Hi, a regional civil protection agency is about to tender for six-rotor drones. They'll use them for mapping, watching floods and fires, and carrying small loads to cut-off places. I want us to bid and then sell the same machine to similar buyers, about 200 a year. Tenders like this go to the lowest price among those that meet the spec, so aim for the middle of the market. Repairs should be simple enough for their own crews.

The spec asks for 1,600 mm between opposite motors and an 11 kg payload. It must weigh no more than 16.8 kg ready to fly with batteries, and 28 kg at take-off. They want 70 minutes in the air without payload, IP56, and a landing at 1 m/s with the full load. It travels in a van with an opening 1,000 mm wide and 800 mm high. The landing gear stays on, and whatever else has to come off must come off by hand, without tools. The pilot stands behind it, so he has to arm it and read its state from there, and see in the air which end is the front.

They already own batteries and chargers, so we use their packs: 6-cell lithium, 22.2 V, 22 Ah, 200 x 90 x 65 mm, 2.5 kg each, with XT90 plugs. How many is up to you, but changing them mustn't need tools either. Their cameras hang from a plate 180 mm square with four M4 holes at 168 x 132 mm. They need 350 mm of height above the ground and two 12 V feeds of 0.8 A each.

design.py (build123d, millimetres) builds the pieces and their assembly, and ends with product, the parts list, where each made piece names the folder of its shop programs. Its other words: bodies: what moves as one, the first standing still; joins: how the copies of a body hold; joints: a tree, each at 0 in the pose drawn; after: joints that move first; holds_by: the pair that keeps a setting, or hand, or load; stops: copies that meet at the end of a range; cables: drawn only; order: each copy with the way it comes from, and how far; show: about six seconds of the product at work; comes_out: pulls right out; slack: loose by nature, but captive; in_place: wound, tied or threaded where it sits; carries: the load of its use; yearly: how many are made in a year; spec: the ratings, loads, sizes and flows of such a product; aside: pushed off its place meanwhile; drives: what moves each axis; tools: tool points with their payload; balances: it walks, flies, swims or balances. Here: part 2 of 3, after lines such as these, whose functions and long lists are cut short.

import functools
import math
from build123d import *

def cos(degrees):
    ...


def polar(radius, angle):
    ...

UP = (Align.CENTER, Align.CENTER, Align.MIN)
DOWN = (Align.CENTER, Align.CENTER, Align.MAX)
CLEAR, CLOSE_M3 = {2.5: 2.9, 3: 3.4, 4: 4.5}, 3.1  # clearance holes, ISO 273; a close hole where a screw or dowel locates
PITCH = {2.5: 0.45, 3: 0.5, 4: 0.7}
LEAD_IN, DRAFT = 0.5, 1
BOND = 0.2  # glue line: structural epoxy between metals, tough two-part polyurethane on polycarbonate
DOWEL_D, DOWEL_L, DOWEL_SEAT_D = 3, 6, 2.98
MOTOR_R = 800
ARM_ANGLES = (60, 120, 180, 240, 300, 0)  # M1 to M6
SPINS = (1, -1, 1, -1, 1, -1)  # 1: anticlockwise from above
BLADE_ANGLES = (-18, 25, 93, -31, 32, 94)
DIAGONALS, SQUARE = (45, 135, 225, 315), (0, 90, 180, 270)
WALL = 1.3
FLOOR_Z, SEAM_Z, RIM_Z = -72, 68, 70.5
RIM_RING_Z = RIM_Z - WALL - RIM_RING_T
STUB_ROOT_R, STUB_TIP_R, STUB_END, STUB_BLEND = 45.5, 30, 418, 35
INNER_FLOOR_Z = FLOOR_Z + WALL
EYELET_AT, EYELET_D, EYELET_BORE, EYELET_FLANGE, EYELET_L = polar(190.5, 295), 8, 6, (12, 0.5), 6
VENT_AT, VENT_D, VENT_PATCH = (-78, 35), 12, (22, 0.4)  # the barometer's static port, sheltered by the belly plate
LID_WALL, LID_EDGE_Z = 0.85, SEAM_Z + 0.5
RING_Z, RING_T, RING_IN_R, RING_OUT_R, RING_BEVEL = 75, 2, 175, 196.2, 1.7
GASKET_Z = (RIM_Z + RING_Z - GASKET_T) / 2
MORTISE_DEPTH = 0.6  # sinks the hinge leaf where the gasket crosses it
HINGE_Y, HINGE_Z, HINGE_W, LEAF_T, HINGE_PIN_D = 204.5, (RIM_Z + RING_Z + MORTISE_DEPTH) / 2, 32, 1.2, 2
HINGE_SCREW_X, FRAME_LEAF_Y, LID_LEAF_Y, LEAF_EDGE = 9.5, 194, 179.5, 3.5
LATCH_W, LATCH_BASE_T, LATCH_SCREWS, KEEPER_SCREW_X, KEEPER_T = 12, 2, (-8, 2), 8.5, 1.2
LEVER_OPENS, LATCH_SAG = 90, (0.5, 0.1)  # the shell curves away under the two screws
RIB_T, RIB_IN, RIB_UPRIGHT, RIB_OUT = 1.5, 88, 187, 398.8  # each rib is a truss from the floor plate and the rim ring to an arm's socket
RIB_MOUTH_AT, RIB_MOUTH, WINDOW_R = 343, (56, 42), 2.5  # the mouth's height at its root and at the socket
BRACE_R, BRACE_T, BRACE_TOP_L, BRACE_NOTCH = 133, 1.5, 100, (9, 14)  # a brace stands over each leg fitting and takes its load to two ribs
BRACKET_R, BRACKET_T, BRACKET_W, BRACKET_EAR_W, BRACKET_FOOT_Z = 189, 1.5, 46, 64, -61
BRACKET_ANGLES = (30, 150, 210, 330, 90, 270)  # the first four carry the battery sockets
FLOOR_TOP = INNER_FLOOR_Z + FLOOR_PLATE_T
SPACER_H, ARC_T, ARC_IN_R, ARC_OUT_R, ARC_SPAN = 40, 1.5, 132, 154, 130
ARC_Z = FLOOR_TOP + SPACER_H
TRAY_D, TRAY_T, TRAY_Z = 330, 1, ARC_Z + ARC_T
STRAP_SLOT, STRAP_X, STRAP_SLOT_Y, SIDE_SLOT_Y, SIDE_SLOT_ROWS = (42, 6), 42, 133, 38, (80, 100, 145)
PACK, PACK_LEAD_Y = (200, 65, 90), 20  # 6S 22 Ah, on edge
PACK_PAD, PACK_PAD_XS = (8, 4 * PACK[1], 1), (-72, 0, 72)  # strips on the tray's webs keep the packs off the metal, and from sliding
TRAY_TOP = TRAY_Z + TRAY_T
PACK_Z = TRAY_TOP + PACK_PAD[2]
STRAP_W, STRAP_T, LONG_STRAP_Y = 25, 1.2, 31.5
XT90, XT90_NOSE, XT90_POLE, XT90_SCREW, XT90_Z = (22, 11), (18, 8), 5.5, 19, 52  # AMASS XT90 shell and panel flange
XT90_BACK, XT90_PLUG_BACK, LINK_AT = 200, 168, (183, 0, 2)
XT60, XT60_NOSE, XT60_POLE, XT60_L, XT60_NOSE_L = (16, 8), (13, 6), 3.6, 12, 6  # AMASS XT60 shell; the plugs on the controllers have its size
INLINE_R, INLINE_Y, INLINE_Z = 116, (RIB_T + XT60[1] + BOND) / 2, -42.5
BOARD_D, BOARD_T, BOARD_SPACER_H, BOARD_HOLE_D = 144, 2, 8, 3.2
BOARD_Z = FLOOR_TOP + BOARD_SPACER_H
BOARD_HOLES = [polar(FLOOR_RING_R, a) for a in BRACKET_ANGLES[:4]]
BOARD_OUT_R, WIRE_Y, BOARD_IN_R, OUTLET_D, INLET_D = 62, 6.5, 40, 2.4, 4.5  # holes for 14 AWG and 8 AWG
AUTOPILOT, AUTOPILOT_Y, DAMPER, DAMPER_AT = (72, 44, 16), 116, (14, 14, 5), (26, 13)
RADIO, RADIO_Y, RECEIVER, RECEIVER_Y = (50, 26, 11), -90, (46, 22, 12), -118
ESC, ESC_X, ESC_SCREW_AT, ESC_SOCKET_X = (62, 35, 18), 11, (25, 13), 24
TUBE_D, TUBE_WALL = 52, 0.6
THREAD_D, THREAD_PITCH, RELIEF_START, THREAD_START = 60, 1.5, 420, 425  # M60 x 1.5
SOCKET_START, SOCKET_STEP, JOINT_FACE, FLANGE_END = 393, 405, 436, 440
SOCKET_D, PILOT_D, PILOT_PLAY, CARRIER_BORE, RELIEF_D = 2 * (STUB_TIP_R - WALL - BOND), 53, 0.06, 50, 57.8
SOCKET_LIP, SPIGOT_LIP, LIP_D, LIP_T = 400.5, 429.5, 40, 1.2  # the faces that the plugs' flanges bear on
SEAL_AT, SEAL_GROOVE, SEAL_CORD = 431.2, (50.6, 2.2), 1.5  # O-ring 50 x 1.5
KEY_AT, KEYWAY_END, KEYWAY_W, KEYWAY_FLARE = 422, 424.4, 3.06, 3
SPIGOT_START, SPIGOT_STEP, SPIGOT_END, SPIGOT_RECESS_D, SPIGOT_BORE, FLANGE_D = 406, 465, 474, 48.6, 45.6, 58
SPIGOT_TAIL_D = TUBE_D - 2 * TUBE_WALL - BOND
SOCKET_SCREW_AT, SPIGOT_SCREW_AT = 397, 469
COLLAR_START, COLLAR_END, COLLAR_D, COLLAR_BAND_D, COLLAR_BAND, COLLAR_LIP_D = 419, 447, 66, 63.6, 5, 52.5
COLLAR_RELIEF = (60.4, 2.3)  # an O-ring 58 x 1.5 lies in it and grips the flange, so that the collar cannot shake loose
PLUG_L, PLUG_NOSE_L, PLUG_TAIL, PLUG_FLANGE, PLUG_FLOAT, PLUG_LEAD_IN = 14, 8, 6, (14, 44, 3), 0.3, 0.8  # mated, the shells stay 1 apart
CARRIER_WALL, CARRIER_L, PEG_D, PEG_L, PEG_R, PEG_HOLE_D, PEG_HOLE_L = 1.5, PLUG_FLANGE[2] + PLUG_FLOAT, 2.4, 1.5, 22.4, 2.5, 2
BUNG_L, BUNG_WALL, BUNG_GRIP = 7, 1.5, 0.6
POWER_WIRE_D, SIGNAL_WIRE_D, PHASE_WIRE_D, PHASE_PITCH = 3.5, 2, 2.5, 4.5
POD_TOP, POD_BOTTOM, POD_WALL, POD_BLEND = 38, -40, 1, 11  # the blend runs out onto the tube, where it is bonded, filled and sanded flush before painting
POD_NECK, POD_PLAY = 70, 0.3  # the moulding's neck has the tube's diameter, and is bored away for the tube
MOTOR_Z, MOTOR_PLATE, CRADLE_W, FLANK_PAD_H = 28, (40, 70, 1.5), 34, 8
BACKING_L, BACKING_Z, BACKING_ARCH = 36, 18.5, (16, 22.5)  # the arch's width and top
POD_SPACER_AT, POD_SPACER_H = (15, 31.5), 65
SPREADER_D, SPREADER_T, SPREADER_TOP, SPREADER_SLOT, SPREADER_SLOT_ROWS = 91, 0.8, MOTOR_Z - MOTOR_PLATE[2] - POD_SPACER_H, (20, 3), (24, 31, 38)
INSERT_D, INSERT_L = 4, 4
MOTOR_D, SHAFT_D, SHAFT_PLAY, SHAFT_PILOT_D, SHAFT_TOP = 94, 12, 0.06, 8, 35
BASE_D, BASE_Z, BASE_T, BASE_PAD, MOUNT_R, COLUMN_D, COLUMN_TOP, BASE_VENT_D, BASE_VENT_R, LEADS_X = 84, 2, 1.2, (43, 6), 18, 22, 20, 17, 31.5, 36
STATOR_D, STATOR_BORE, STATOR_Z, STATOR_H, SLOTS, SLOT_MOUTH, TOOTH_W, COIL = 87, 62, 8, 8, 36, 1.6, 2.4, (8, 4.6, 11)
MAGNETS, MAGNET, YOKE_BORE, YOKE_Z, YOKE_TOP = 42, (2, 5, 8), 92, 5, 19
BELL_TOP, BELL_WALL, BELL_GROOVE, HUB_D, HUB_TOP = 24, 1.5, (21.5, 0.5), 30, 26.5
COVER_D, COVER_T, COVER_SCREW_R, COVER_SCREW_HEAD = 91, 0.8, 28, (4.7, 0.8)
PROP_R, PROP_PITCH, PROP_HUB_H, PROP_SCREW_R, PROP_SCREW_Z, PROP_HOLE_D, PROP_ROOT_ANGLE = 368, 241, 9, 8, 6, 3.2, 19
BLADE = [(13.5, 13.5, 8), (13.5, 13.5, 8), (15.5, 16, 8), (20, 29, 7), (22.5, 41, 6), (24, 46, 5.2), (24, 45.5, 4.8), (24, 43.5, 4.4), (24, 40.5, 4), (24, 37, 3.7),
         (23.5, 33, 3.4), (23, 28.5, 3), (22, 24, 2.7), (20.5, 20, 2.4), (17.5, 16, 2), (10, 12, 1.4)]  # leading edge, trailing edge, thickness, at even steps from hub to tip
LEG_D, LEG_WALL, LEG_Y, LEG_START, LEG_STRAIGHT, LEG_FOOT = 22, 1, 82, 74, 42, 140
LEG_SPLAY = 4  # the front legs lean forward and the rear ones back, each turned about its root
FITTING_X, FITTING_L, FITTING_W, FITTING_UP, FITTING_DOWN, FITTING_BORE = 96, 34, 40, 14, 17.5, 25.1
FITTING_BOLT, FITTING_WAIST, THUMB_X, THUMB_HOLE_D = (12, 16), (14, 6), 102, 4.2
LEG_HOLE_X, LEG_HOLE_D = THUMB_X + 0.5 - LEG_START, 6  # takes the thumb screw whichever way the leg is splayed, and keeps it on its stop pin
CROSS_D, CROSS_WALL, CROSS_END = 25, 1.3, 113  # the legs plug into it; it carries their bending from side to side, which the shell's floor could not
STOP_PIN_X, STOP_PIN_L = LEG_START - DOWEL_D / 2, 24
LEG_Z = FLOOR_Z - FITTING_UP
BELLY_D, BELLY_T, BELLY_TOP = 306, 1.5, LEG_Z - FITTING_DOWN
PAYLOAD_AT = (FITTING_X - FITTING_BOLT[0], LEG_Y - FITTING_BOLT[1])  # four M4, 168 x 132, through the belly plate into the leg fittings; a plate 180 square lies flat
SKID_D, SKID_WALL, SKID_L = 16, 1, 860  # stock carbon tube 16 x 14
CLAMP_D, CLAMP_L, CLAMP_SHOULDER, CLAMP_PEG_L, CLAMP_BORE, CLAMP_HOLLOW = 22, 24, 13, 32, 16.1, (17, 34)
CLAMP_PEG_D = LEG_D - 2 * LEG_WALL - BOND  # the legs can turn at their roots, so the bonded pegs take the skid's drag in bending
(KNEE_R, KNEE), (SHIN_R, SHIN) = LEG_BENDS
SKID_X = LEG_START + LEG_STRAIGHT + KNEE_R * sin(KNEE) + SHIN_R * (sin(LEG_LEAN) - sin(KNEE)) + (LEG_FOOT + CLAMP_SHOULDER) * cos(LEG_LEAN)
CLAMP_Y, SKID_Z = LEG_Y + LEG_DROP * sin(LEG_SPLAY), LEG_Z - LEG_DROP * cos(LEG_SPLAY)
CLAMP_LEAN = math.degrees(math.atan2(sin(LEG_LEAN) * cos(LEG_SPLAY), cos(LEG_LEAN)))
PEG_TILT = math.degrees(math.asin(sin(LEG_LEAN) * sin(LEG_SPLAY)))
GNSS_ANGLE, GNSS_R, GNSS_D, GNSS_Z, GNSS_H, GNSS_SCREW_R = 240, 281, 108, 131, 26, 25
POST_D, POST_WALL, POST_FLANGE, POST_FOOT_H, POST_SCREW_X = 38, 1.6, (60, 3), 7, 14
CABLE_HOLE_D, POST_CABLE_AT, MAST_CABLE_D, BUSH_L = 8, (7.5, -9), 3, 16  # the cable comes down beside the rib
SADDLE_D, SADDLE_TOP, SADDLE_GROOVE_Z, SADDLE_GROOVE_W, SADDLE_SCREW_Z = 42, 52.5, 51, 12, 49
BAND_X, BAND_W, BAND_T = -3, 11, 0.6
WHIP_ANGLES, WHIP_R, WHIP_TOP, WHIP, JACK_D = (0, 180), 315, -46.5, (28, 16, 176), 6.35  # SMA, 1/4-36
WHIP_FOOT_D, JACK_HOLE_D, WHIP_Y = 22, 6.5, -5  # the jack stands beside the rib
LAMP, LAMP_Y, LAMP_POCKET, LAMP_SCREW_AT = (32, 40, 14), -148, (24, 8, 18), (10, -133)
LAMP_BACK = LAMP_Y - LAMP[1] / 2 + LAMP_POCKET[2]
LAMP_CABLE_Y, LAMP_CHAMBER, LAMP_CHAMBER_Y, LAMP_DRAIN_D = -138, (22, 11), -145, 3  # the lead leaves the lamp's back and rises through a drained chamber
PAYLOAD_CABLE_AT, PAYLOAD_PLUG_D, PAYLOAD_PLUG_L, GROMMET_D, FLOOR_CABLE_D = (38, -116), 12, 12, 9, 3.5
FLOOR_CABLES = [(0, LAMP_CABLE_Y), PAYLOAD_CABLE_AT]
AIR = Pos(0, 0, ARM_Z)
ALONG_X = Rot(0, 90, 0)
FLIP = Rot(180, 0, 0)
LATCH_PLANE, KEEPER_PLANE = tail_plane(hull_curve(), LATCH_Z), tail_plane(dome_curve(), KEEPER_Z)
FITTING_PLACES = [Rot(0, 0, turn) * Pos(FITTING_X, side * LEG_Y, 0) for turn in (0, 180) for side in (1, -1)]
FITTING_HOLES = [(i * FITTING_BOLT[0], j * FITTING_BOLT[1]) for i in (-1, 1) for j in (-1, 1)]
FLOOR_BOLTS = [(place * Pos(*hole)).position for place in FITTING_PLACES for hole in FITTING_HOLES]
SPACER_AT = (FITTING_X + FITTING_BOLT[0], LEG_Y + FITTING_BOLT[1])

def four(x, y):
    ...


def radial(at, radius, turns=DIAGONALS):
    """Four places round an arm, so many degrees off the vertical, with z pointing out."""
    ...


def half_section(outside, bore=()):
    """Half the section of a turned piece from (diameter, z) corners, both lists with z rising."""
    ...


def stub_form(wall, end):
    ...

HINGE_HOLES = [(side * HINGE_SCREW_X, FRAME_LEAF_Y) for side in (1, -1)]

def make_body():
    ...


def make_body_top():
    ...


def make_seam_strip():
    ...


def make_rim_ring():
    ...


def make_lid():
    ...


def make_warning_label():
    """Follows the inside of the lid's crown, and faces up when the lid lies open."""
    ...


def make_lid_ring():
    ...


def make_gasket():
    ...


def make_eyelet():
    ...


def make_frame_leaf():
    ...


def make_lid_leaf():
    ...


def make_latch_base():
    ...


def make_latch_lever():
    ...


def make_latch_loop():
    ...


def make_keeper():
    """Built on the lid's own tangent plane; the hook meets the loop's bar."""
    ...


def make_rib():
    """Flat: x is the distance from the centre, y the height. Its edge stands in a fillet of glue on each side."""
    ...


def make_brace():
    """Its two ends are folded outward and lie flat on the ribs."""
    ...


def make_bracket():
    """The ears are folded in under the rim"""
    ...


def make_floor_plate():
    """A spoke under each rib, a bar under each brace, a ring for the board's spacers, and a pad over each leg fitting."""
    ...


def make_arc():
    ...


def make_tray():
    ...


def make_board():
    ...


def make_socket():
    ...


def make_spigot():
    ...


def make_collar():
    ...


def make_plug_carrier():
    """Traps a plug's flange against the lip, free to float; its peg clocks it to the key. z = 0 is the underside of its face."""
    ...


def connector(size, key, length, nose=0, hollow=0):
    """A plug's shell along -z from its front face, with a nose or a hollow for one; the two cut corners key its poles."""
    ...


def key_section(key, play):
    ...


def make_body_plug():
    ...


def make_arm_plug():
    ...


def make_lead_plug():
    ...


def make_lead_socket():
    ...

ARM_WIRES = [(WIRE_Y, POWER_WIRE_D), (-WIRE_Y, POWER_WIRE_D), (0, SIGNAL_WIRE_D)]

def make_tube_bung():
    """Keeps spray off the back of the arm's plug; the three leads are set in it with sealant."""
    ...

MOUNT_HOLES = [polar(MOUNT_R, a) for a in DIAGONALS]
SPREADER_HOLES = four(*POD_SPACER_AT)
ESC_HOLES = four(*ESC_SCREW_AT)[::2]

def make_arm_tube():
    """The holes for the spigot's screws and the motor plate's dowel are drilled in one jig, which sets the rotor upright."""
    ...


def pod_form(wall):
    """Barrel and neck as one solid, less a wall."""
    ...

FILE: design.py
def make_pod():
    outside, room = pod_form(0), pod_form(POD_WALL)
    with BuildPart() as pod:
        add(outside)
        add(room, mode=Mode.SUBTRACT)
        with Locations(Plane.YZ.offset(-POD_NECK)):
            Cylinder((TUBE_D + POD_PLAY) / 2, POD_NECK / 2, align=UP, mode=Mode.SUBTRACT)
    return pod.part


def motor_plate_section():
    """A deck with a cradle for the tube's crown and two flanks that are bonded to its sides and keep it round."""
    seat_r, (_, width, wall) = (TUBE_D + BOND) / 2, MOTOR_PLATE
    standing = (Align.CENTER, Align.MIN)
    with BuildSketch() as section:
        Rectangle(2 * (seat_r + wall), MOTOR_Z, align=standing)
        with Locations((0, MOTOR_Z - wall)):
            Rectangle(width, wall, align=standing)
        with Locations((0, FLANK_PAD_H)), GridLocations(seat_r + CRADLE_W / 2, 0, 2, 1):
            RectangleRounded(seat_r - CRADLE_W / 2, MOTOR_Z - wall - FLANK_PAD_H, 1, align=standing, mode=Mode.SUBTRACT)
        Circle(seat_r, mode=Mode.SUBTRACT)
    return section.sketch


def make_motor_plate():
    section = motor_plate_section()
    with BuildPart() as plate:
        extrude(Plane.YZ * section, MOTOR_PLATE[0] / 2, both=True)
        with Locations((0, 0, MOTOR_Z)):
            Hole(DOWEL_SEAT_D / 2)
            with Locations(*MOUNT_HOLES):
                Hole(CLEAR[4] / 2)
            with Locations(*SPREADER_HOLES):
                Hole(CLEAR[3] / 2)
    return plate.part


def backing_section():
    with BuildSketch() as section:
        Circle(SPIGOT_TAIL_D / 2)
        with Locations((0, BACKING_Z)):
            Rectangle(CRADLE_W - 1, TUBE_D, align=(Align.CENTER, Align.MIN), mode=Mode.INTERSECT)
        RectangleRounded(BACKING_ARCH[0], 2 * BACKING_ARCH[1], 3, mode=Mode.SUBTRACT)
    return section.sketch


def make_motor_backing():
    section = backing_section()
    with BuildPart() as backing:
        extrude(Plane.YZ * section, BACKING_L / 2, both=True)
        with Locations((0, 0, BACKING_Z)):
            Hole(CLEAR[3] / 2)
            with Locations(*MOUNT_HOLES):
                Hole(CLEAR[4] / 2)
    return backing.part


def make_spreader():
    with BuildPart() as spreader:
        with BuildSketch():
            Circle(SPREADER_D / 2)
            with Locations(*[(0, side * y) for y in SPREADER_SLOT_ROWS for side in (1, -1)]):
                SlotOverall(*SPREADER_SLOT, mode=Mode.SUBTRACT)
        extrude(amount=SPREADER_T)
        with Locations(*SPREADER_HOLES, *[(ESC_X + x, y) for x, y in ESC_HOLES]):
            Hole(CLEAR[3] / 2)
    return spreader.part


def make_esc():
    """Supply and signal plug into its top at -x, the motor at +x."""
    socket = key_section(XT60_NOSE, 0.1)
    with BuildPart() as esc:
        with BuildSketch():
            RectangleRounded(*ESC[:2], 3)
        extrude(amount=ESC[2])
        with Locations((0, 0, ESC[2])), GridLocations(0, 5, 1, 6):
            Box(36, 3, 4, align=DOWN, mode=Mode.SUBTRACT)
        with BuildSketch(Plane.XY.offset(ESC[2])), GridLocations(2 * ESC_SOCKET_X, 0, 2, 1):
            add(socket)
        extrude(amount=-XT60_NOSE_L - 0.5, mode=Mode.SUBTRACT)
        with Locations(*ESC_HOLES):
            Cylinder(3 / 2, 7, align=UP, mode=Mode.SUBTRACT)
    return esc.part


# ======== Motor
PROP_HOLES = [(PROP_SCREW_R, 0), (-PROP_SCREW_R, 0)]


def make_motor_base():
    deck = BASE_Z + BASE_T
    outside = [(BASE_PAD[0], 0), (BASE_PAD[0], BASE_Z), (BASE_D, BASE_Z), (BASE_D, deck), (BASE_PAD[0], deck), BASE_PAD, (COLUMN_D, BASE_PAD[1]), (COLUMN_D, COLUMN_TOP)]
    with BuildPart() as base:
        revolve(half_section(outside), Axis.Z)
        with BuildSketch(Plane.XY.offset(STATOR_Z)):
            with PolarLocations(0, 3):
                Rectangle(MOTOR_D, 2)
            Circle(STATOR_BORE / 2, mode=Mode.INTERSECT)
        extrude(amount=STATOR_H)
        Hole((SHAFT_D + SHAFT_PLAY) / 2)
        with PolarLocations(BASE_VENT_R, 6, start_angle=30):
            Hole(BASE_VENT_D / 2)
        with Locations(*MOUNT_HOLES):
            Cylinder(4 / 2, BASE_PAD[1], align=UP, mode=Mode.SUBTRACT)
    return base.part


def make_stator():
    root, shoe = STATOR_BORE / 2 + 2, STATOR_D / 2 - 1
    with BuildPart() as stator:
        with BuildSketch(Plane.XY.offset(STATOR_Z)):
            Circle(STATOR_D / 2)
            Circle(shoe, mode=Mode.SUBTRACT)
            with PolarLocations(STATOR_D / 2, SLOTS, start_angle=180 / SLOTS):
                Rectangle(2 * SLOT_MOUTH, SLOT_MOUTH, mode=Mode.SUBTRACT)
            Circle(root)
            with PolarLocations((root + shoe) / 2, SLOTS):
                Rectangle(shoe - root + 1, TOOTH_W)
            Circle(STATOR_BORE / 2, mode=Mode.SUBTRACT)
        extrude(amount=STATOR_H)
        with Locations((0, 0, STATOR_Z + STATOR_H / 2)), PolarLocations((root + shoe) / 2, SLOTS):
            Box(*COIL)
    return stator.part


def make_magnet_ring():
    with BuildPart() as ring:
        with BuildSketch(Plane.XY.offset(YOKE_Z)):
            Circle(MOTOR_D / 2)
            Circle(YOKE_BORE / 2, mode=Mode.SUBTRACT)
        extrude(amount=YOKE_TOP - YOKE_Z)
        with Locations((0, 0, STATOR_Z + STATOR_H / 2)), PolarLocations((YOKE_BORE - MAGNET[0]) / 2, MAGNETS):
            Box(MAGNET[0] + 0.2, *MAGNET[1:])
    return ring.part


def make_rotor_bell():
    """With its shaft, and the closed cover under two screws."""
    (groove_z, groove), cover_top, recess = BELL_GROOVE, BELL_TOP + COVER_T, MOTOR_D - 2 * BELL_WALL
    corners = [(SHAFT_D, 1), (SHAFT_D, COLUMN_TOP), (HUB_D - 8, COLUMN_TOP), (HUB_D - 8, BELL_TOP), (recess - 2, BELL_TOP), (recess, BELL_TOP - 1), (recess, YOKE_TOP), (MOTOR_D, YOKE_TOP),
               (MOTOR_D, groove_z - groove), (MOTOR_D - 2 * groove, groove_z), (MOTOR_D, groove_z + groove), (MOTOR_D, BELL_TOP - LEAD_IN), (MOTOR_D - 2 * LEAD_IN, BELL_TOP), (COVER_D, BELL_TOP),
               (COVER_D, cover_top), (HUB_D, cover_top), (HUB_D, HUB_TOP - LEAD_IN), (HUB_D - 2 * LEAD_IN, HUB_TOP),
               (SHAFT_PILOT_D - SHAFT_PLAY, HUB_TOP), (SHAFT_PILOT_D - SHAFT_PLAY, SHAFT_TOP - LEAD_IN), (SHAFT_PILOT_D - 2 * LEAD_IN, SHAFT_TOP)]
    with BuildPart() as bell:
        revolve(half_section(corners), Axis.Z)
        with Locations((0, 0, SHAFT_TOP)):
            Hole(3 / 2, 5)
        with Locations(*[(x, y, HUB_TOP) for x, y in PROP_HOLES]):
            Hole(3 / 2, HUB_TOP - COLUMN_TOP)
        with BuildSketch(Plane.XY.offset(cover_top)), GridLocations(0, 2 * COVER_SCREW_R, 1, 2):
            Circle(COVER_SCREW_HEAD[0] / 2)
            RegularPolygon(1, 6, major_radius=False, mode=Mode.SUBTRACT)
        extrude(amount=COVER_SCREW_HEAD[1])
    return bell.part


def blade_section(step, hand):
    """The section at that step from the hub (negative on the other blade); hand 1 turns anticlockwise."""
    lead, trail, thick = BLADE[abs(step)]
    x = step * PROP_R / (len(BLADE) - 1)
    side = hand * (1 if step >= 0 else -1)
    foil = min(max((abs(step) - 1.3) / 2.2, 0), 1)
    slope = foil * min(PROP_PITCH / (2 * math.pi * max(abs(x), 1)), math.tan(math.radians(PROP_ROOT_ANGLE)))
    faces = []
    for way in (1, -1):
        points = []
        for k in range(13):
            s = (1 - cos(15 * k)) / 2
            y = lead - s * (lead + trail)
            shape = (1 - foil) * (1 - (2 * s - 1) ** 4) ** 0.5 + foil * 2.3 * s ** 0.5 * (1 - s) ** 0.8
            points.append(Vector(x, side * y, PROP_HUB_H - BLADE[0][2] / 2 + y * slope + foil * 0.12 * (lead + trail) * s * (1 - s) + way * shape * thick / 2))
        faces.append(Edge.make_spline(points[:: side * way], parameters=list(range(13))))
    return Wire(faces)


def propeller(hand):
    blades = Solid.make_loft([blade_section(step, hand) for step in range(1 - len(BLADE), len(BLADE))])
    with BuildPart() as prop:
        add(blades)
        with BuildSketch():
            SlotOverall(HUB_D - 2, 18)
        extrude(amount=PROP_HUB_H / 2)
        Cylinder(SHAFT_PILOT_D / 2, 3 * PROP_HUB_H, mode=Mode.SUBTRACT)
        with Locations(*[(x, y, PROP_SCREW_Z) for x, y in PROP_HOLES]):
            Cylinder(PROP_HOLE_D / 2, 3 * PROP_HUB_H, mode=Mode.SUBTRACT)
            Cylinder(3, PROP_HUB_H, align=UP, mode=Mode.SUBTRACT)
    return prop.part


def make_propeller_ccw():
    return propeller(1)


def make_propeller_cw():
    return propeller(-1)


# ======== Landing gear
def make_leg():
    """Starts at the origin along +x and bends down."""
    with BuildPart() as leg:
        with BuildLine(Plane.XZ) as path:
            run = Line((0, 0), (LEG_STRAIGHT, 0))
            knee = JernArc(run @ 1, run % 1, KNEE_R, -KNEE)
            shin = JernArc(knee @ 1, knee % 1, SHIN_R, -SHIN)
            Line(shin @ 1, shin @ 1 + (shin % 1) * LEG_FOOT)
        with BuildSketch(Plane.YZ):
            Circle(LEG_D / 2)
            Circle(LEG_D / 2 - LEG_WALL, mode=Mode.SUBTRACT)
        sweep(path=path.wire())
        with Locations((LEG_HOLE_X, 0, 0)):
            Cylinder(LEG_HOLE_D / 2, LEG_D, align=DOWN, mode=Mode.SUBTRACT)
    return leg.part


def make_cross_tube():
    """Lies along x, through two fittings; a leg goes into each end as far as a stop pin."""
    with BuildPart() as tube:
        with BuildSketch(Plane.YZ):
            Circle(CROSS_D / 2)
            Circle(CROSS_D / 2 - CROSS_WALL, mode=Mode.SUBTRACT)
        extrude(amount=CROSS_END, both=True)
        with GridLocations(2 * THUMB_X, 0, 2, 1):
            Cylinder(THUMB_HOLE_D / 2, CROSS_D, align=DOWN, mode=Mode.SUBTRACT)
        with GridLocations(2 * STOP_PIN_X, 0, 2, 1):
            Cylinder(DOWEL_SEAT_D / 2, 2 * CROSS_D, rotation=(90, 0, 0), mode=Mode.SUBTRACT)
    return tube.part


def fitting_outline():
    with BuildSketch() as outline:
        RectangleRounded(FITTING_L, FITTING_W, 3)
        with GridLocations(0, FITTING_W + 20 - 2 * FITTING_WAIST[1], 1, 2):
            RectangleRounded(FITTING_WAIST[0], 20, 4.5, mode=Mode.SUBTRACT)
    return outline.sketch


def make_leg_fitting():
    """The origin lies on the leg's axis; the leg comes from +x."""
    outline = fitting_outline()
    with BuildPart() as fitting:
        extrude(Plane.XY.offset(-FITTING_DOWN) * outline, FITTING_DOWN + FITTING_UP)
        with Locations(Plane.YZ.offset(FITTING_L / 2)):
            CounterSinkHole(FITTING_BORE / 2, FITTING_BORE / 2 + LEAD_IN, counter_sink_angle=90)
        with Locations(*FITTING_HOLES):
            Hole(4 / 2)
        with Locations((THUMB_X - FITTING_X, 0, 0)):
            Cylinder(4 / 2, FITTING_DOWN, align=DOWN, mode=Mode.SUBTRACT)
    return fitting.part


BELLY_BOLTS = [at for side in (1, -1) for at in four(FITTING_X + side * FITTING_BOLT[0], LEG_Y - side * FITTING_BOLT[1])]
LAMP_SCREWS = [(side * LAMP_SCREW_AT[0], LAMP_SCREW_AT[1]) for side in (1, -1)]


def make_belly_plate():
    with BuildPart() as plate:
        Cylinder(BELLY_D / 2, BELLY_T, align=UP)
        with Locations(*BELLY_BOLTS, *four(THUMB_X, LEG_Y), *four(*PAYLOAD_AT)):
            Hole(CLEAR[4] / 2)
        with Locations(*LAMP_SCREWS):
            Hole(CLEAR[3] / 2)
        with Locations((0, LAMP_CABLE_Y)):
            Hole(CABLE_HOLE_D / 2)
        with Locations(PAYLOAD_CABLE_AT):
            Hole((PAYLOAD_PLUG_D + BOND) / 2)
    return plate.part


def make_skid():
    with BuildPart() as skid:
        Cylinder(SKID_D / 2, SKID_L)
        Hole(SKID_D / 2 - SKID_WALL)
    return skid.part


CLAMP_SEAT = Rot(PEG_TILT, 0, 0) * Pos(0, 0, CLAMP_SHOULDER)

def make_skid_clamp():
    """The skid is bonded in it along y; the peg points up into the splayed leg."""
    with BuildPart() as clamp:
        with BuildSketch(Plane.XZ):
            Circle(CLAMP_D / 2)
            Rectangle(CLAMP_D, CLAMP_SHOULDER + CLAMP_PEG_L, align=(Align.CENTER, Align.MIN))
            Circle(CLAMP_BORE / 2, mode=Mode.SUBTRACT)
        extrude(amount=CLAMP_L / 2, both=True)
        chamfer([e for e in clamp.edges().filter_by(GeomType.CIRCLE) if abs(e.radius - CLAMP_BORE / 2) < 0.01], LEAD_IN)
        split(bisect_by=Plane(CLAMP_SEAT), keep=Keep.BOTTOM)
        with Locations(CLAMP_SEAT):
            Cylinder(CLAMP_PEG_D / 2, CLAMP_PEG_L, align=UP)
        chamfer(clamp.edges().sort_by(Axis.Z)[-1], 2 * LEAD_IN)
        with Locations(CLAMP_SEAT * Pos(0, 0, CLAMP_PEG_L)):
            Hole(CLAMP_HOLLOW[0] / 2, CLAMP_HOLLOW[1])
    return clamp.part


def make_skid_plug():
    with BuildPart() as plug:
        Cylinder(SKID_D / 2, 2, align=UP)
        fillet(plug.edges().sort_by(Axis.Z)[-1], 1.2)
        Cylinder(SKID_D / 2 - SKID_WALL + 0.2, 10, align=DOWN)
        chamfer(plug.edges().sort_by(Axis.Z)[0], 1)
    return plug.part


# ======== Antennas and tail lamp
POST_SCREWS = [(side * POST_SCREW_X, 0) for side in (1, -1)]
GNSS_SCREWS = [polar(GNSS_SCREW_R, 120 * k) for k in range(3)]
SADDLE_SEAT_R = STUB_ROOT_R + 0.08  # with room for the paint


def make_saddle():
    """The origin lies on the stub's axis, which runs along x."""
    with BuildPart() as saddle:
        Cylinder(SADDLE_D / 2, SADDLE_TOP, align=UP)
        Cylinder(SADDLE_SEAT_R, 2 * SADDLE_D, rotation=(0, 90, 0), mode=Mode.SUBTRACT)
        with Locations((BAND_X, 0, SADDLE_GROOVE_Z)):
            Box(SADDLE_GROOVE_W, 2 * SADDLE_D, 10, align=UP, mode=Mode.SUBTRACT)
        with Locations(POST_CABLE_AT):
            Hole(CABLE_HOLE_D / 2, 2 * SADDLE_TOP)
        with Locations(*POST_SCREWS):
            Hole(CLEAR[3] / 2, 2 * SADDLE_TOP)
            Cylinder(3, SADDLE_SCREW_Z, align=UP, mode=Mode.SUBTRACT)
    return saddle.part


def make_post():
    height = GNSS_Z - SADDLE_TOP
    with BuildPart() as post:
        Cylinder(POST_D / 2, height, align=UP)
        with Locations((0, 0, height)):
            Cylinder(POST_FLANGE[0] / 2, POST_FLANGE[1], align=DOWN)
        fillet(post.edges(Select.NEW).sort_by(SortBy.RADIUS)[0], 2)
        with Locations((0, 0, height)):
            Hole(POST_D / 2 - POST_WALL, height - POST_FOOT_H)
        with Locations(POST_CABLE_AT):
            Hole(CABLE_HOLE_D / 2)
        with Locations(*POST_SCREWS):
            Hole(INSERT_D / 2)
        with Locations(*GNSS_SCREWS):
            Hole(CLEAR[3] / 2, 2 * height)
    return post.part


def make_gnss():
    r = GNSS_D / 2
    with BuildPart() as antenna:
        with BuildSketch(Plane.XZ):
            with BuildLine():
                Polyline((0, GNSS_H), (0, 0), (r - 14, 0))
                Spline((r - 14, 0), (r, 10), (r - 16, GNSS_H - 4), (0, GNSS_H), tangents=((1, 0), (-1, 0)))
            make_face()
        revolve(axis=Axis.Z)
        with Locations(*GNSS_SCREWS):
            Cylinder(3 / 2, 7, align=UP, mode=Mode.SUBTRACT)
    return antenna.part


def make_band():
    """Round the stub and through the saddle's groove, with the worm housing below."""
    corner = (SADDLE_D / 2, SADDLE_GROOVE_Z)
    leave = math.degrees(math.atan2(corner[1], corner[0]) - math.acos(STUB_ROOT_R / math.hypot(*corner)))
    with BuildPart() as band:
        with BuildSketch(Plane.YZ):
            with BuildLine():
                ThreePointArc(polar(STUB_ROOT_R, leave), (0, -STUB_ROOT_R), polar(STUB_ROOT_R, 180 - leave))
                Polyline(polar(STUB_ROOT_R, leave), corner, (-corner[0], corner[1]), polar(STUB_ROOT_R, 180 - leave))
            inside = make_face()
            offset(amount=BAND_T)
            add(inside, mode=Mode.SUBTRACT)
        extrude(amount=BAND_W / 2, both=True)
        with Locations((0, 0, -STUB_ROOT_R - BAND_T / 2)):
            Box(BAND_W - 1, 14, 8, align=DOWN)
        with Locations((0, 4, -STUB_ROOT_R - 4.5)):
            Cylinder(3, 16, rotation=(90, 0, 0))
    return band.part


def make_antenna_foot():
    """A level seat for the jack under the tapered stub."""
    stub = stub_form(-BOND / 2, STUB_END)
    with BuildPart() as foot:
        Cylinder(WHIP_FOOT_D / 2, 10, align=UP)
        with Locations((-WHIP_R, -WHIP_Y, -WHIP_TOP)):
            add(stub, mode=Mode.SUBTRACT)
        Hole(JACK_HOLE_D / 2)
    return foot.part


def make_antenna_jack():
    with BuildPart() as jack:
        Cylinder(JACK_D / 2, 18)
        with BuildSketch():
            RegularPolygon(4.6, 6)
        extrude(amount=-2)
    return jack.part


def make_whip():
    with BuildPart() as whip:
        with BuildSketch():
            RectangleRounded(*WHIP[:2], 6)
        extrude(amount=-WHIP[2])
        fillet(whip.faces().filter_by(Plane.XY).edges(), 2)
        Hole(JACK_D / 2, 8.5)
    return whip.part


def make_lamp_housing():
    """Its top face is z = 0; x and y are the aircraft's."""
    with BuildPart() as housing:
        with BuildSketch():
            with Locations((0, LAMP_Y)):
                RectangleRounded(*LAMP[:2], 2)
        extrude(amount=-LAMP[2])
        with BuildSketch(Plane.XZ.offset(LAMP[1] / 2 - LAMP_Y)):
            with Locations((0, -LAMP[2] / 2)):
                RectangleRounded(*LAMP_POCKET[:2], 3.5)
        extrude(amount=-LAMP_POCKET[2], mode=Mode.SUBTRACT)
        with BuildSketch(), Locations((0, LAMP_CHAMBER_Y)):
            SlotOverall(LAMP_CHAMBER[0], CABLE_HOLE_D, rotation=90)
        extrude(amount=-LAMP_CHAMBER[1], mode=Mode.SUBTRACT)
        with Locations((0, LAMP_CABLE_Y)):
            Hole(LAMP_DRAIN_D / 2)
        with Locations(*LAMP_SCREWS):
            Hole(3 / 2)
    return housing.part


def make_lamp():
    """Along +z from its back, with the arming button and the service socket in its face."""
    with BuildPart() as lamp:
        with BuildSketch():
            RectangleRounded(LAMP_POCKET[0] - BOND, LAMP_POCKET[1] - BOND, 3.5)
        extrude(amount=LAMP_POCKET[2] - 1.5)
        with BuildSketch(Plane.XY.offset(LAMP_POCKET[2] - 1.5)):
            with Locations((-4, 0)):
                SlotOverall(8.4, 2.6)
        extrude(amount=-6, mode=Mode.SUBTRACT)
        with Locations((6.5, 0, LAMP_POCKET[2] - 1.5)):
            Cylinder(2, 1, align=UP)
    return lamp.part


# ======== Batteries and electronics
def case(size, corner=3, edge=1):
    with BuildPart() as box:
        with BuildSketch():
            RectangleRounded(*size[:2], corner)
        extrude(amount=size[2])
        if edge:
            chamfer(box.faces().sort_by(Axis.Z)[-1].edges(), edge)
    return box.part


def make_battery():
    with BuildPart() as pack:
        Box(*PACK, align=UP)
        fillet(pack.edges(), 4)
    return pack.part


def make_strap():
    """Round the four packs and through the tray's outer slots."""
    height = PACK_Z + PACK[2] - TRAY_Z
    with BuildPart() as strap:
        with BuildSketch(Plane.YZ):
            with Locations((0, height / 2)):
                RectangleRounded(4 * PACK[1] + 2 * STRAP_T, height + 2 * STRAP_T, 1.5)
                RectangleRounded(4 * PACK[1], height, 0.1, mode=Mode.SUBTRACT)
        extrude(amount=STRAP_W / 2, both=True)
        with Locations((0, 0, height + STRAP_T / 2)):
            Box(STRAP_W + 6, 14, 4, align=UP)
    return strap.part


def make_long_strap():
    """Round an inner pack and through the tray's side slots, over the two cross straps."""
    height = PACK_Z + PACK[2] - TRAY_Z
    with BuildPart() as strap:
        with BuildSketch(Plane.XZ):
            for grow, mode in ((STRAP_T, Mode.ADD), (0, Mode.SUBTRACT)):
                with Locations((0, height / 2)):
                    RectangleRounded(PACK[0] + 2 * grow, height + 2 * grow, grow + 0.1, mode=mode)
                    if grow:
                        with GridLocations(2 * STRAP_X, 0, 2, 1):
                            RectangleRounded(STRAP_W + 2 * grow + 1, height + 2 * (STRAP_T + grow), grow)
            with Locations((0, height / 2)), GridLocations(2 * STRAP_X, 0, 2, 1):
                Rectangle(STRAP_W + 1, height + 2 * STRAP_T, mode=Mode.SUBTRACT)
        extrude(amount=STRAP_W / 2, both=True)
        with Locations((0, 0, height + STRAP_T / 2)):
            Box(14, STRAP_W + 6, 4, align=UP)
    return strap.part


def make_battery_socket():
    """z = 0 lies on the back of the bracket, +z points to the centre."""
    shell = connector(XT90, XT90_NOSE, XT90_BACK - BRACKET_R + 4, hollow=8)
    with BuildPart() as socket:
        with Locations((0, 0, BRACKET_T + 4)):
            add(shell)
        with BuildSketch():
            RectangleRounded(14, 2 * XT90_SCREW + 7, 3)
            Rectangle(XT90[1] - 1.5, XT90[0] - 1.5, mode=Mode.SUBTRACT)
        extrude(amount=-4)
        with GridLocations(0, 2 * XT90_SCREW, 1, 2):
            Hole(2.5 / 2)
    return socket.part


def make_battery_plug():
    return connector(XT90, XT90_NOSE, BRACKET_R - 4 - XT90_PLUG_BACK, nose=7.5)


def make_autopilot():
    box = case(AUTOPILOT, 5, 2)
    with BuildPart() as autopilot:
        add(box)
        with Locations((0, 0, AUTOPILOT[2])), GridLocations(10, 28, 6, 2):
            Box(8, 4.5, 1, align=DOWN, mode=Mode.SUBTRACT)
    return autopilot.part


def make_payload_socket():
    with BuildPart() as socket:
        Cylinder(PAYLOAD_PLUG_D / 2, PAYLOAD_PLUG_L, align=UP)
        with Locations((0, 0, BELLY_T)):
            Cylinder(PAYLOAD_PLUG_D / 2 + 2, 1.5, align=UP)
        with PolarLocations(2.5, 5):
            Cylinder(0.5, 6, align=UP, mode=Mode.SUBTRACT)
    return socket.part


def rubber_grommet(hole, bore, wall):
    """For a wall that lies on z = 0; its cone is pushed through from below."""
    with BuildPart() as grommet:
        revolve(half_section([(hole + 3, -1.5), (hole + 3, 0), (hole, 0), (hole, wall), (hole + 1.4, wall), (hole - 1, wall + 1.5)], [(bore, -1.5), (bore, wall + 1.5)]), Axis.Z)
    return grommet.part


# ======== Standard parts
def button_screw(d, length):
    head_d, head_h, key = {2.5: (4.7, 1.4, 1.5), 3: (5.7, 1.65, 2), 4: (7.6, 2.2, 2.5)}[d]
    with BuildPart() as screw:
        with BuildSketch(Plane.XZ):
            with BuildLine():
                Polyline((0.24 * head_d, head_h), (0, head_h), (0, -length), (d / 2, -length), (d / 2, 0), (head_d / 2, 0), (head_d / 2, 0.15 * head_h))
                RadiusArc((0.24 * head_d, head_h), (head_d / 2, 0.15 * head_h), 0.6 * head_d)
            make_face()
        revolve(axis=Axis.Z)
        with BuildSketch(Plane.XY.offset(head_h)):
            RegularPolygon(key / 2, 6, major_radius=False)
        extrude(amount=-0.6 * head_h, mode=Mode.SUBTRACT)
    return screw.part


def cap_screw(d, length):
    head_d, key = {3: (5.5, 2.5), 4: (7, 3)}[d]
    with BuildPart() as screw:
        Cylinder(head_d / 2, d, align=UP)
        Cylinder(d / 2, length, align=DOWN)
        with BuildSketch(Plane.XY.offset(d)):
            RegularPolygon(key / 2, 6, major_radius=False)
        extrude(amount=-d / 2, mode=Mode.SUBTRACT)
    return screw.part


def make_thumb_screw():
    with BuildPart() as screw:
        Cylinder(4, 5, align=UP)
        Cylinder(4 / 2, 12, align=DOWN)
        with BuildSketch(Plane.XZ):
            with Locations((0, 8)):
                SlotOverall(18, 9)
        extrude(amount=1, both=True)
    return screw.part


def hexagon(flats, height, bore):
    with BuildPart() as nut:
        with BuildSketch():
            RegularPolygon(flats / 2, 6, major_radius=False)
            Circle(bore / 2, mode=Mode.SUBTRACT)
        extrude(amount=height)
    return nut.part


def make_tray_spacer():
    with BuildPart() as spacer:
        with BuildSketch():
            RegularPolygon(3.5, 6, major_radius=False)
        extrude(amount=SPACER_H)
        Cylinder(4 / 2, 10, align=DOWN)
        with Locations((0, 0, SPACER_H)):
            Hole(4 / 2, 10)
    return spacer.part


def sleeve(outside, inside, low, high):
    with BuildPart() as part:
        with Locations((0, 0, low)):
            Cylinder(outside / 2, high - low, align=UP)
            if inside:
                Cylinder(inside / 2, high - low, align=UP, mode=Mode.SUBTRACT)
    return part.part


def o_ring(bore):
    with BuildPart() as ring:
        Torus((bore + SEAL_CORD) / 2, SEAL_CORD / 2)
    return ring.part


# ======== Places
ARMS = [AIR * Rot(0, 0, a) for a in ARM_ANGLES]
COUPLINGS = [arm * Pos(JOINT_FACE, 0, 0) * ALONG_X for arm in ARMS]
PODS = [arm * Pos(MOTOR_R, 0, 0) for arm in ARMS]
MOTORS = [pod * Pos(0, 0, MOTOR_Z) for pod in PODS]
ROTORS = [motor * Rot(0, 0, blade - a) for motor, blade, a in zip(MOTORS, BLADE_ANGLES, ARM_ANGLES)]
BODY_SEAT, ARM_SEAT = Pos(0, 0, SOCKET_LIP - JOINT_FACE), Pos(0, 0, SPIGOT_LIP - JOINT_FACE) * FLIP
CONTROLLERS = [pod * Pos(ESC_X, 0, SPREADER_TOP) for pod in PODS]
INLINES = [arm * Pos(INLINE_R, INLINE_Y, INLINE_Z) * Plane.YZ.location for arm in ARMS]
UPRIGHT = Plane.YZ.location
BRACKETS = [AIR * Rot(0, 0, a) * Pos(BRACKET_R, 0, 0) * UPRIGHT for a in BRACKET_ANGLES]
BRACES = [AIR * Rot(0, 0, a) * Pos(BRACE_R - BRACE_T / 2, 0, 0) * UPRIGHT for a in BRACKET_ANGLES[:4]]
GEAR_SIDES = [AIR * Rot(0, 0, turn) for turn in (0, 180)]
LEGS = [side * Pos(LEG_START, end * LEG_Y, LEG_Z) * Rot(end * LEG_SPLAY, 0, 0) for side in GEAR_SIDES for end in (1, -1)]
CLAMPS = [side * Pos(SKID_X, end * CLAMP_Y, SKID_Z) * Rot(0, CLAMP_LEAN - 90, 0) * Rot(0, 0, 90 - 90 * end) for side in GEAR_SIDES for end in (1, -1)]
PAD_BOLTS = [(p.X, p.Y) for p in FLOOR_BOLTS if (round(abs(p.X)), round(abs(p.Y))) != SPACER_AT]
MAST = AIR * Rot(0, 0, GNSS_ANGLE) * Pos(GNSS_R, 0, 0)
WHIPS = [AIR * Rot(0, 0, a) * Pos(WHIP_R, WHIP_Y, WHIP_TOP) for a in WHIP_ANGLES]
HINGE, LATCH, KEEPER = AIR * Pos(0, HINGE_Y, HINGE_Z), AIR * LATCH_PLANE.location, AIR * KEEPER_PLANE.location
PACKS = [AIR * Rot(0, 0, turn) * Pos(0, y * PACK[1], PACK_Z) for y, turn in ((0.5, 0), (-1.5, 180), (0.5, 180), (-1.5, 0))]
BELLY_Z = BELLY_TOP - BELLY_T
AUTOPILOT_Z = INNER_FLOOR_Z + DAMPER[2]

if __name__ == "__main__":
    tube, pod, pod_spacer, ccw, cw = make_arm_tube(), make_pod(), hexagon(5, POD_SPACER_H, 3), make_propeller_ccw(), make_propeller_cw()
    socket, spigot, collar, carrier, body_plug, arm_plug = make_socket(), make_spigot(), make_collar(), make_plug_carrier(), make_body_plug(), make_arm_plug()
    motor_plate, backing, spreader, esc, bung = make_motor_plate(), make_motor_backing(), make_spreader(), make_esc(), make_tube_bung()
    base, stator, magnets, bell, seal, friction_ring = make_motor_base(), make_stator(), make_magnet_ring(), make_rotor_bell(), o_ring(SEAL_GROOVE[0]), o_ring(FLANGE_D)
    rib, brace, bracket, strip, arc, tray_spacer, grommet = make_rib(), make_brace(), make_bracket(), make_seam_strip(), make_arc(), make_tray_spacer(), rubber_grommet(GROMMET_D, FLOOR_CABLE_D, WALL)
    leg, fitting, cross_tube, skid, clamp, skid_plug = make_leg(), make_leg_fitting(), make_cross_tube(), make_skid(), make_skid_clamp(), make_skid_plug()
    battery, strap, long_strap, battery_socket, battery_plug = make_battery(), make_strap(), make_long_strap(), make_battery_socket(), make_battery_plug()
    foot, jack, whip, thumb_screw = make_antenna_foot(), make_antenna_jack(), make_whip(), make_thumb_screw()
    dowel, stop_pin, insert = sleeve(DOWEL_D, 0, 0, DOWEL_L), sleeve(DOWEL_D, 0, 0, STOP_PIN_L), sleeve(INSERT_D, 3, -INSERT_L, 0)
    nut, board_spacer, damper, lead_plug, lead_socket = hexagon(5, 2, 2.5), hexagon(5.5, BOARD_SPACER_H, 3), case(DAMPER, 1, 0), make_lead_plug(), make_lead_socket()
    m2x4, m2x5, m2x6, m2x8, m3x4, m3x6, m3x8 = (button_screw(*size) for size in ((2.5, 4), (2.5, 5), (2.5, 6), (2.5, 8), (3, 4), (3, 6), (3, 8)))
    m4x10, cap3x8, cap3x12, cap4x14 = button_screw(4, 10), cap_screw(3, 8), cap_screw(3, 12), cap_screw(4, 14)
    assembly = Compound(children=[
        AIR * make_body(),  # Body-1
        AIR * make_body_top(),  # Body top-1
        *[arm * Rot(0, 0, 30) * strip for arm in ARMS],  # Seam strip
        AIR * Pos(0, 0, RIM_RING_Z) * make_rim_ring(),  # Rim ring-1
        AIR * Pos(*VENT_AT, FLOOR_Z) * sleeve(VENT_PATCH[0], 0, -VENT_PATCH[1], 0),  # Vent-1
        AIR * Pos(*EYELET_AT, RIM_Z) * make_eyelet(),  # Eyelet-1
        AIR * make_lid(),  # Lid-1
        AIR * make_warning_label(),  # Warning label-1
        AIR * Pos(0, 0, RING_Z) * make_lid_ring(),  # Lid ring-1
        AIR * Pos(0, 0, GASKET_Z) * make_gasket(),  # Gasket-1
        HINGE * make_frame_leaf(),  # Hinge frame leaf-1
        HINGE * make_lid_leaf(),  # Hinge lid leaf-1
        HINGE * ALONG_X * sleeve(HINGE_PIN_D, 0, -HINGE_W / 2, HINGE_W / 2),  # Hinge pin-1
        *[AIR * Pos(x, y, RIM_Z + LEAF_T) * m2x8 for x, y in HINGE_HOLES],  # Rim screw
        *[AIR * Pos(side * HINGE_SCREW_X, LID_LEAF_Y, RING_Z + MORTISE_DEPTH - LEAF_T) * FLIP * m2x6 for side in (1, -1)],  # Hinge screw
        *[AIR * Pos(x, y, RIM_RING_Z) * FLIP * nut for x, y in HINGE_HOLES],  # Hinge nut
        *[AIR * Pos(side * HINGE_SCREW_X, LID_LEAF_Y, RING_Z + RING_T) * nut for side in (1, -1)],  # Hinge nut
        LATCH * make_latch_base(),  # Latch base-1
        LATCH * make_latch_lever(),  # Latch lever-1
        LATCH * make_latch_loop(),  # Latch loop-1
        *[LATCH * Pos(0, y, -WALL - sag) * FLIP * m2x4 for y, sag in zip(LATCH_SCREWS, LATCH_SAG)],  # Latch screw
        KEEPER * make_keeper(),  # Keeper-1
        *[KEEPER * Pos(side * KEEPER_SCREW_X, 0, KEEPER_T) * m2x5 for side in (1, -1)],  # Keeper screw
        *[KEEPER * Pos(side * KEEPER_SCREW_X, 0, -LID_WALL - 0.2) * FLIP * nut for side in (1, -1)],  # Keeper nut
        *[arm * Plane.XZ.location * Pos(0, 0, -RIB_T / 2) * rib for arm in ARMS],  # Rib
        *[place * brace for place in BRACES],  # Leg brace
        *[place * bracket for place in BRACKETS],  # Bracket
        AIR * Pos(0, 0, INNER_FLOOR_Z) * make_floor_plate(),  # Floor plate-1
        *[AIR * Pos(x, y, FLOOR_TOP) * m4x10 for x, y in PAD_BOLTS],  # Floor bolt
        *[AIR * Pos(x, y, FLOOR_TOP) * tray_spacer for x, y in four(*SPACER_AT)],  # Tray spacer
        *[side * Pos(0, 0, ARC_Z) * arc for side in GEAR_SIDES],  # Support arc
        AIR * Pos(0, 0, TRAY_Z) * make_tray(),  # Tray-1
        *[AIR * Pos(x, y, TRAY_TOP) * m4x10 for x, y in four(*SPACER_AT)],  # Tray screw
        *[AIR * Pos(x, 0, TRAY_TOP) * case(PACK_PAD, 1, 0) for x in PACK_PAD_XS],  # Battery pad
        *[place * battery for place in PACKS],  # Battery
        *[AIR * Pos(side * STRAP_X, 0, TRAY_Z) * strap for side in (1, -1)],  # Strap
        *[AIR * Pos(0, side * LONG_STRAP_Y, TRAY_Z) * long_strap for side in (1, -1)],  # Long strap
        *[place * Pos(0, XT90_Z, BRACKET_T) * Rot(0, 180, 90) * battery_socket for place in BRACKETS[:4]],  # Battery socket
        *[place * Pos(side * XT90_SCREW, XT90_Z, 0) * FLIP * m2x6 for place in BRACKETS[:4] for side in (1, -1)],  # Panel screw
        *[place * Pos(0, XT90_Z, -4) * Rot(0, 0, 90) * battery_plug for place in BRACKETS[:4]],  # Battery plug
        AIR * Pos(0, 0, BOARD_Z) * make_board(),  # Distribution board-1
        *[AIR * Pos(x, y, FLOOR_TOP) * board_spacer for x, y in BOARD_HOLES],  # Board spacer
        *[AIR * Pos(x, y, FLOOR_Z) * FLIP * m3x6 for x, y in BOARD_HOLES],  # Board screw
        *[AIR * Pos(x, y, BOARD_Z + BOARD_T) * m3x6 for x, y in BOARD_HOLES],  # Board screw
        *[place * lead_socket for place in INLINES],  # Harness socket
        *[place * FLIP * lead_plug for place in INLINES],  # Harness plug
        *[AIR * Pos(x, AUTOPILOT_Y + y, INNER_FLOOR_Z) * damper for x, y in four(*DAMPER_AT)],  # Damper
        AIR * Pos(0, AUTOPILOT_Y, AUTOPILOT_Z) * make_autopilot(),  # Autopilot-1
        AIR * Pos(0, RADIO_Y, INNER_FLOOR_Z) * case(RADIO),  # Telemetry radio-1
        AIR * Pos(0, RECEIVER_Y, INNER_FLOOR_Z) * case(RECEIVER),  # Receiver-1
        *[AIR * Pos(x, y, FLOOR_Z) * grommet for x, y in FLOOR_CABLES],  # Grommet
        *[place * foot for place in WHIPS],  # Antenna foot
        *[place * jack for place in WHIPS],  # Antenna jack
        *[place * Pos(0, 0, -2) * whip for place in WHIPS],  # Radio antenna
        MAST * make_saddle(),  # Antenna saddle-1
        MAST * Pos(*POST_CABLE_AT, SADDLE_TOP + 4) * sleeve(CABLE_HOLE_D + 0.2, MAST_CABLE_D, -BUSH_L, 0),  # Cable bush-1
        MAST * Pos(BAND_X, 0, 0) * make_band(),  # Band clamp-1
        MAST * Pos(0, 0, SADDLE_TOP) * make_post(),  # Antenna post-1
        *[MAST * Pos(x, y, SADDLE_TOP) * FLIP * insert for x, y in POST_SCREWS],  # Post insert
        *[MAST * Pos(x, y, SADDLE_SCREW_Z) * FLIP * cap3x8 for x, y in POST_SCREWS],  # Post screw
        MAST * Pos(0, 0, GNSS_Z) * make_gnss(),  # Satellite antenna-1
        *[MAST * Pos(x, y, GNSS_Z - POST_FLANGE[1]) * FLIP * m3x8 for x, y in GNSS_SCREWS],  # Antenna screw
        *[AIR * place * Pos(0, 0, LEG_Z) * fitting for place in FITTING_PLACES],  # Leg fitting
        *[AIR * Pos(0, y, LEG_Z) * cross_tube for y in (LEG_Y, -LEG_Y)],  # Cross tube
        *[AIR * Pos(x, y + STOP_PIN_L / 2, LEG_Z) * Rot(90, 0, 0) * stop_pin for y in (LEG_Y, -LEG_Y) for x in (STOP_PIN_X, -STOP_PIN_X)],  # Stop pin
        AIR * Pos(0, 0, BELLY_Z) * make_belly_plate(),  # Belly plate-1
        *[AIR * Pos(x, y, BELLY_Z) * FLIP * m4x10 for x, y in BELLY_BOLTS],  # Belly screw
        *[AIR * Pos(x, y, BELLY_Z) * FLIP * thumb_screw for x, y in four(THUMB_X, LEG_Y)],  # Thumb screw
        AIR * Pos(*PAYLOAD_CABLE_AT, BELLY_Z) * make_payload_socket(),  # Payload socket-1
        AIR * Pos(0, 0, BELLY_Z) * make_lamp_housing(),  # Lamp housing-1
        AIR * Pos(0, LAMP_BACK, BELLY_Z - LAMP[2] / 2) * Rot(90, 0, 0) * make_lamp(),  # Status lamp-1
        *[AIR * Pos(x, y, BELLY_TOP) * m3x8 for x, y in LAMP_SCREWS],  # Lamp screw
        *[place * leg for place in LEGS],  # Leg
        *[place * clamp for place in CLAMPS],  # Skid clamp
        *[side * Pos(SKID_X, 0, SKID_Z) * Rot(90, 0, 0) * skid for side in GEAR_SIDES],  # Skid
        *[side * Pos(SKID_X, 0, SKID_Z) * Rot(turn, 0, 0) * Pos(0, 0, SKID_L / 2) * skid_plug for side in GEAR_SIDES for turn in (-90, 90)],  # Skid plug
        *[place * socket for place in COUPLINGS],  # Socket
        *[arm * place * m3x4 for arm in ARMS for place in radial(SOCKET_SCREW_AT, STUB_TIP_R)],  # Socket screw
        *[place * Pos(0, 0, SEAL_AT + SEAL_GROOVE[1] / 2 - JOINT_FACE) * seal for place in COUPLINGS],  # O ring
        *[arm * Pos(KEY_AT, 0, RELIEF_D / 2 - 0.1 - DOWEL_L) * dowel for arm in ARMS],  # Dowel
        *[place * seat * Pos(0, 0, CARRIER_L) * carrier for place in COUPLINGS for seat in (BODY_SEAT, ARM_SEAT)],  # Plug carrier
        *[place * BODY_SEAT * Pos(0, 0, PLUG_L) * body_plug for place in COUPLINGS],  # Body plug
        *[place * ARM_SEAT * Pos(0, 0, PLUG_L) * arm_plug for place in COUPLINGS],  # Arm plug
        *[place * spigot for place in COUPLINGS],  # Spigot
        *[arm * place * m3x4 for arm in ARMS for place in radial(SPIGOT_SCREW_AT, TUBE_D / 2, SQUARE)],  # Spigot screw
        *[place * collar for place in COUPLINGS],  # Collar
        *[place * Pos(0, 0, FLANGE_END - COLLAR_RELIEF[1] / 2 - JOINT_FACE) * friction_ring for place in COUPLINGS],  # Friction ring
        *[place * tube for place in PODS[:2]],  # Nose arm tube

        *[place * tube for place in PODS[2:]],  # Arm tube
        *[place * Pos(0, 0, SPIGOT_END + BUNG_L - JOINT_FACE) * FLIP * bung for place in COUPLINGS],  # Tube bung
        *[place * pod for place in PODS[:2]],  # Nose pod
        *[place * pod for place in PODS[2:]],  # Pod
        *[place * Pos(x, y, SPREADER_TOP) * pod_spacer for place in PODS for x, y in SPREADER_HOLES],  # Pod spacer
        *[place * Pos(x, y, 0) * m3x6 for place in MOTORS for x, y in SPREADER_HOLES],  # Spacer screw
        *[place * Pos(0, 0, SPREADER_TOP - SPREADER_T) * spreader for place in PODS],  # Heat spreader
        *[place * Pos(x, y, SPREADER_TOP - SPREADER_T) * FLIP * m3x6 for place in PODS for x, y in SPREADER_HOLES],  # Spreader screw
        *[place * esc for place in CONTROLLERS],  # Speed controller
        *[place * Pos(x, y, -SPREADER_T) * FLIP * m3x6 for place in CONTROLLERS for x, y in ESC_HOLES],  # Controller screw
        *[place * Pos(-ESC_SOCKET_X, 0, ESC[2]) * FLIP * lead_plug for place in CONTROLLERS],  # Controller plug
        *[place * Pos(ESC_SOCKET_X, 0, ESC[2]) * FLIP * lead_plug for place in CONTROLLERS],  # Motor plug
        *[place * motor_plate for place in PODS],  # Motor plate
        *[place * Pos(0, 0, -0.1 - DOWEL_L) * dowel for place in MOTORS],  # Plate dowel
        *[place * backing for place in PODS],  # Motor backing
        *[place * Pos(x, y, BACKING_Z) * FLIP * cap4x14 for place in PODS for x, y in MOUNT_HOLES],  # Motor screw
        *[place * base for place in MOTORS],  # Motor base
        *[place * stator for place in MOTORS],  # Stator
        *[place * bell for place in ROTORS],  # Rotor bell
        *[place * magnets for place in ROTORS],  # Magnet ring
        *[place * Pos(0, 0, HUB_TOP) * ccw for place in ROTORS[::2]],  # Propeller CCW
        *[place * Pos(0, 0, HUB_TOP) * cw for place in ROTORS[1::2]],  # Propeller CW
        *[place * Pos(x, y, HUB_TOP + PROP_SCREW_Z) * cap3x12 for place in ROTORS for x, y in PROP_HOLES],  # Propeller screw
    ])


# ======== The product
SIX = range(6)
ARM_TUBES = [f"Nose arm tube-{k}" for k in (1, 2)] + [f"Arm tube-{k}" for k in (1, 2, 3, 4)]
ARM_PODS = [f"Nose pod-{k}" for k in (1, 2)] + [f"Pod-{k}" for k in (1, 2, 3, 4)]
PROPELLERS = [f"Propeller {'CCW' if SPINS[k] > 0 else 'CW'}-{k // 2 + 1}" for k in SIX]
TOP, BOTTOM = [0, 0, 1], [0, 0, -1]
COLLAR_TURNS = (JOINT_FACE - COLLAR_START) / THREAD_PITCH


def one(piece, k=0):
    return f"{piece}-{k + 1}"


def some(piece, count, k=0):
    """The k-th set of count copies."""
    return [one(piece, k * count + i) for i in range(count)]


def point(place, *at):
    return [round(v, 3) for v in (place * Pos(*at)).position]


def way(place, *along):
    return [round(v, 6) for v in (place * Pos(*along)).position - place.position]


def put(copies, side, travel):
    return {"put": [copies] if isinstance(copies, str) else copies, "from": side, "travel": travel}


def group(name, first, *steps):
    return {"group": name, "steps": [{"put": [first]}, *steps]}


def tapped(d, x, y, z0, z1):
    return {"male": False, "d": d, "pitch": PITCH[d], "from": [x, y, z0], "to": [x, y, z1]}


def made(folder, material, finish, **more):
    return {"folder": folder, "material": material, "finish": finish, **more}


def bought(name, finish, material, grams, **more):
    return {"bought": name, "finish": finish, "material": material, "grams": grams, **more}


def cable(d, finish, corners):
    """A cable through corners, each rounded to over three diameters."""
    corners = [Vector(*c) for c in corners]
    runs = [(b - a).normalized() for a, b in zip(corners, corners[1:])]
    through = [(corners[0], runs[0])]
    for corner, before, after in zip(corners[1:], runs, runs[1:]):
        back = 3.4 * d * math.tan(math.radians(before.get_angle(after)) / 2)
        through += [(corner - before * back, before), (corner + after * back, after)]
    through.append((corners[-1], runs[-1]))
    return {"d": d, "finish": finish, "through": [["frame", [round(v, 2) for v in p], [round(v, 4) for v in t]] for p, t in through]}


def run(place, *corners):
    return [point(place, *c) for c in corners]


RED, BLACK, WHITE = "red rubber", "black rubber", "white rubber"
BOARD_TOP, LANE_Z, AUTOPILOT_TOP = BOARD_Z + BOARD_T, -36, AUTOPILOT_Z + AUTOPILOT[2] - 1
UPPER_LANE_Z = LANE_Z + 4  # the radio's supply lead crosses over the other cables
BODY_PLUG_BACK, ARM_PLUG_BACK, ESC_PLUG_TOP = SOCKET_LIP - PLUG_TAIL, SPIGOT_LIP + PLUG_TAIL, SPREADER_TOP + ESC[2] + XT60_L
# Slack in the tube and a loop under the motor let the controller come 60 out of the pod, where its plugs are pushed in
TUBE_SLACK = [(495, 0), *[(520 + 40 * i, 17 * (-1) ** i) for i in range(6)], (745, 4), (MOTOR_R + ESC_X - ESC_SOCKET_X, 4), (MOTOR_R + ESC_X - ESC_SOCKET_X, ESC_PLUG_TOP)]
PHASE_LOOP = [(ESC_X + ESC_SOCKET_X, ESC_PLUG_TOP), (ESC_X + ESC_SOCKET_X, 0.5), (-4, 0.5), (-4, 18.5), (LEADS_X, 18.5), (LEADS_X, MOTOR_Z + BASE_Z)]


def port(k, row):
    """Up from one of the autopilot's two rows of sockets into the cable lane."""
    x, y = 25 - 10 * k, AUTOPILOT_Y + 14 * row
    return run(AIR, (x, y, AUTOPILOT_TOP), (x, y, LANE_Z))


def arm_cables(k):
    arm, cables = ARMS[k], []
    for side, colour in ((1, RED), (-1, BLACK)):
        y, z = side * WIRE_Y, INLINE_Z - side * XT60_POLE
        cables.append(cable(POWER_WIRE_D, colour, run(arm, (BOARD_OUT_R, y, BOARD_TOP), (BOARD_OUT_R, y, z), (RIB_IN, INLINE_Y, z), (INLINE_R - XT60_L, INLINE_Y, z))))
        cables.append(cable(POWER_WIRE_D, colour, run(arm, (INLINE_R + XT60_L, INLINE_Y, z), (185, INLINE_Y, z), (290, INLINE_Y, z - INLINE_Z), (RIB_MOUTH_AT + 4, INLINE_Y, z - INLINE_Z), (382, y, 0), (BODY_PLUG_BACK, y, 0))))
    signal = port((1, 4, 5, 3, 2, 0)[k], -1)
    cables.append(cable(SIGNAL_WIRE_D, WHITE, signal + run(arm, (45, 12, LANE_Z), (185, 12, LANE_Z), (290, 12, 10), (RIB_MOUTH_AT, 12, 10), (370, 1, 7), (385, 0, 0), (BODY_PLUG_BACK, 0, 0))))
    for (y, d), colour in zip(ARM_WIRES, (RED, BLACK, WHITE)):
        cables.append(cable(d, colour, run(arm, (ARM_PLUG_BACK, y, 0), *[(x, y, z) for x, z in TUBE_SLACK])))
    return cables + [cable(PHASE_WIRE_D, BLACK, run(PODS[k], *[(x, y, z) for x, z in PHASE_LOOP])) for y in (-PHASE_PITCH, 0, PHASE_PITCH)]
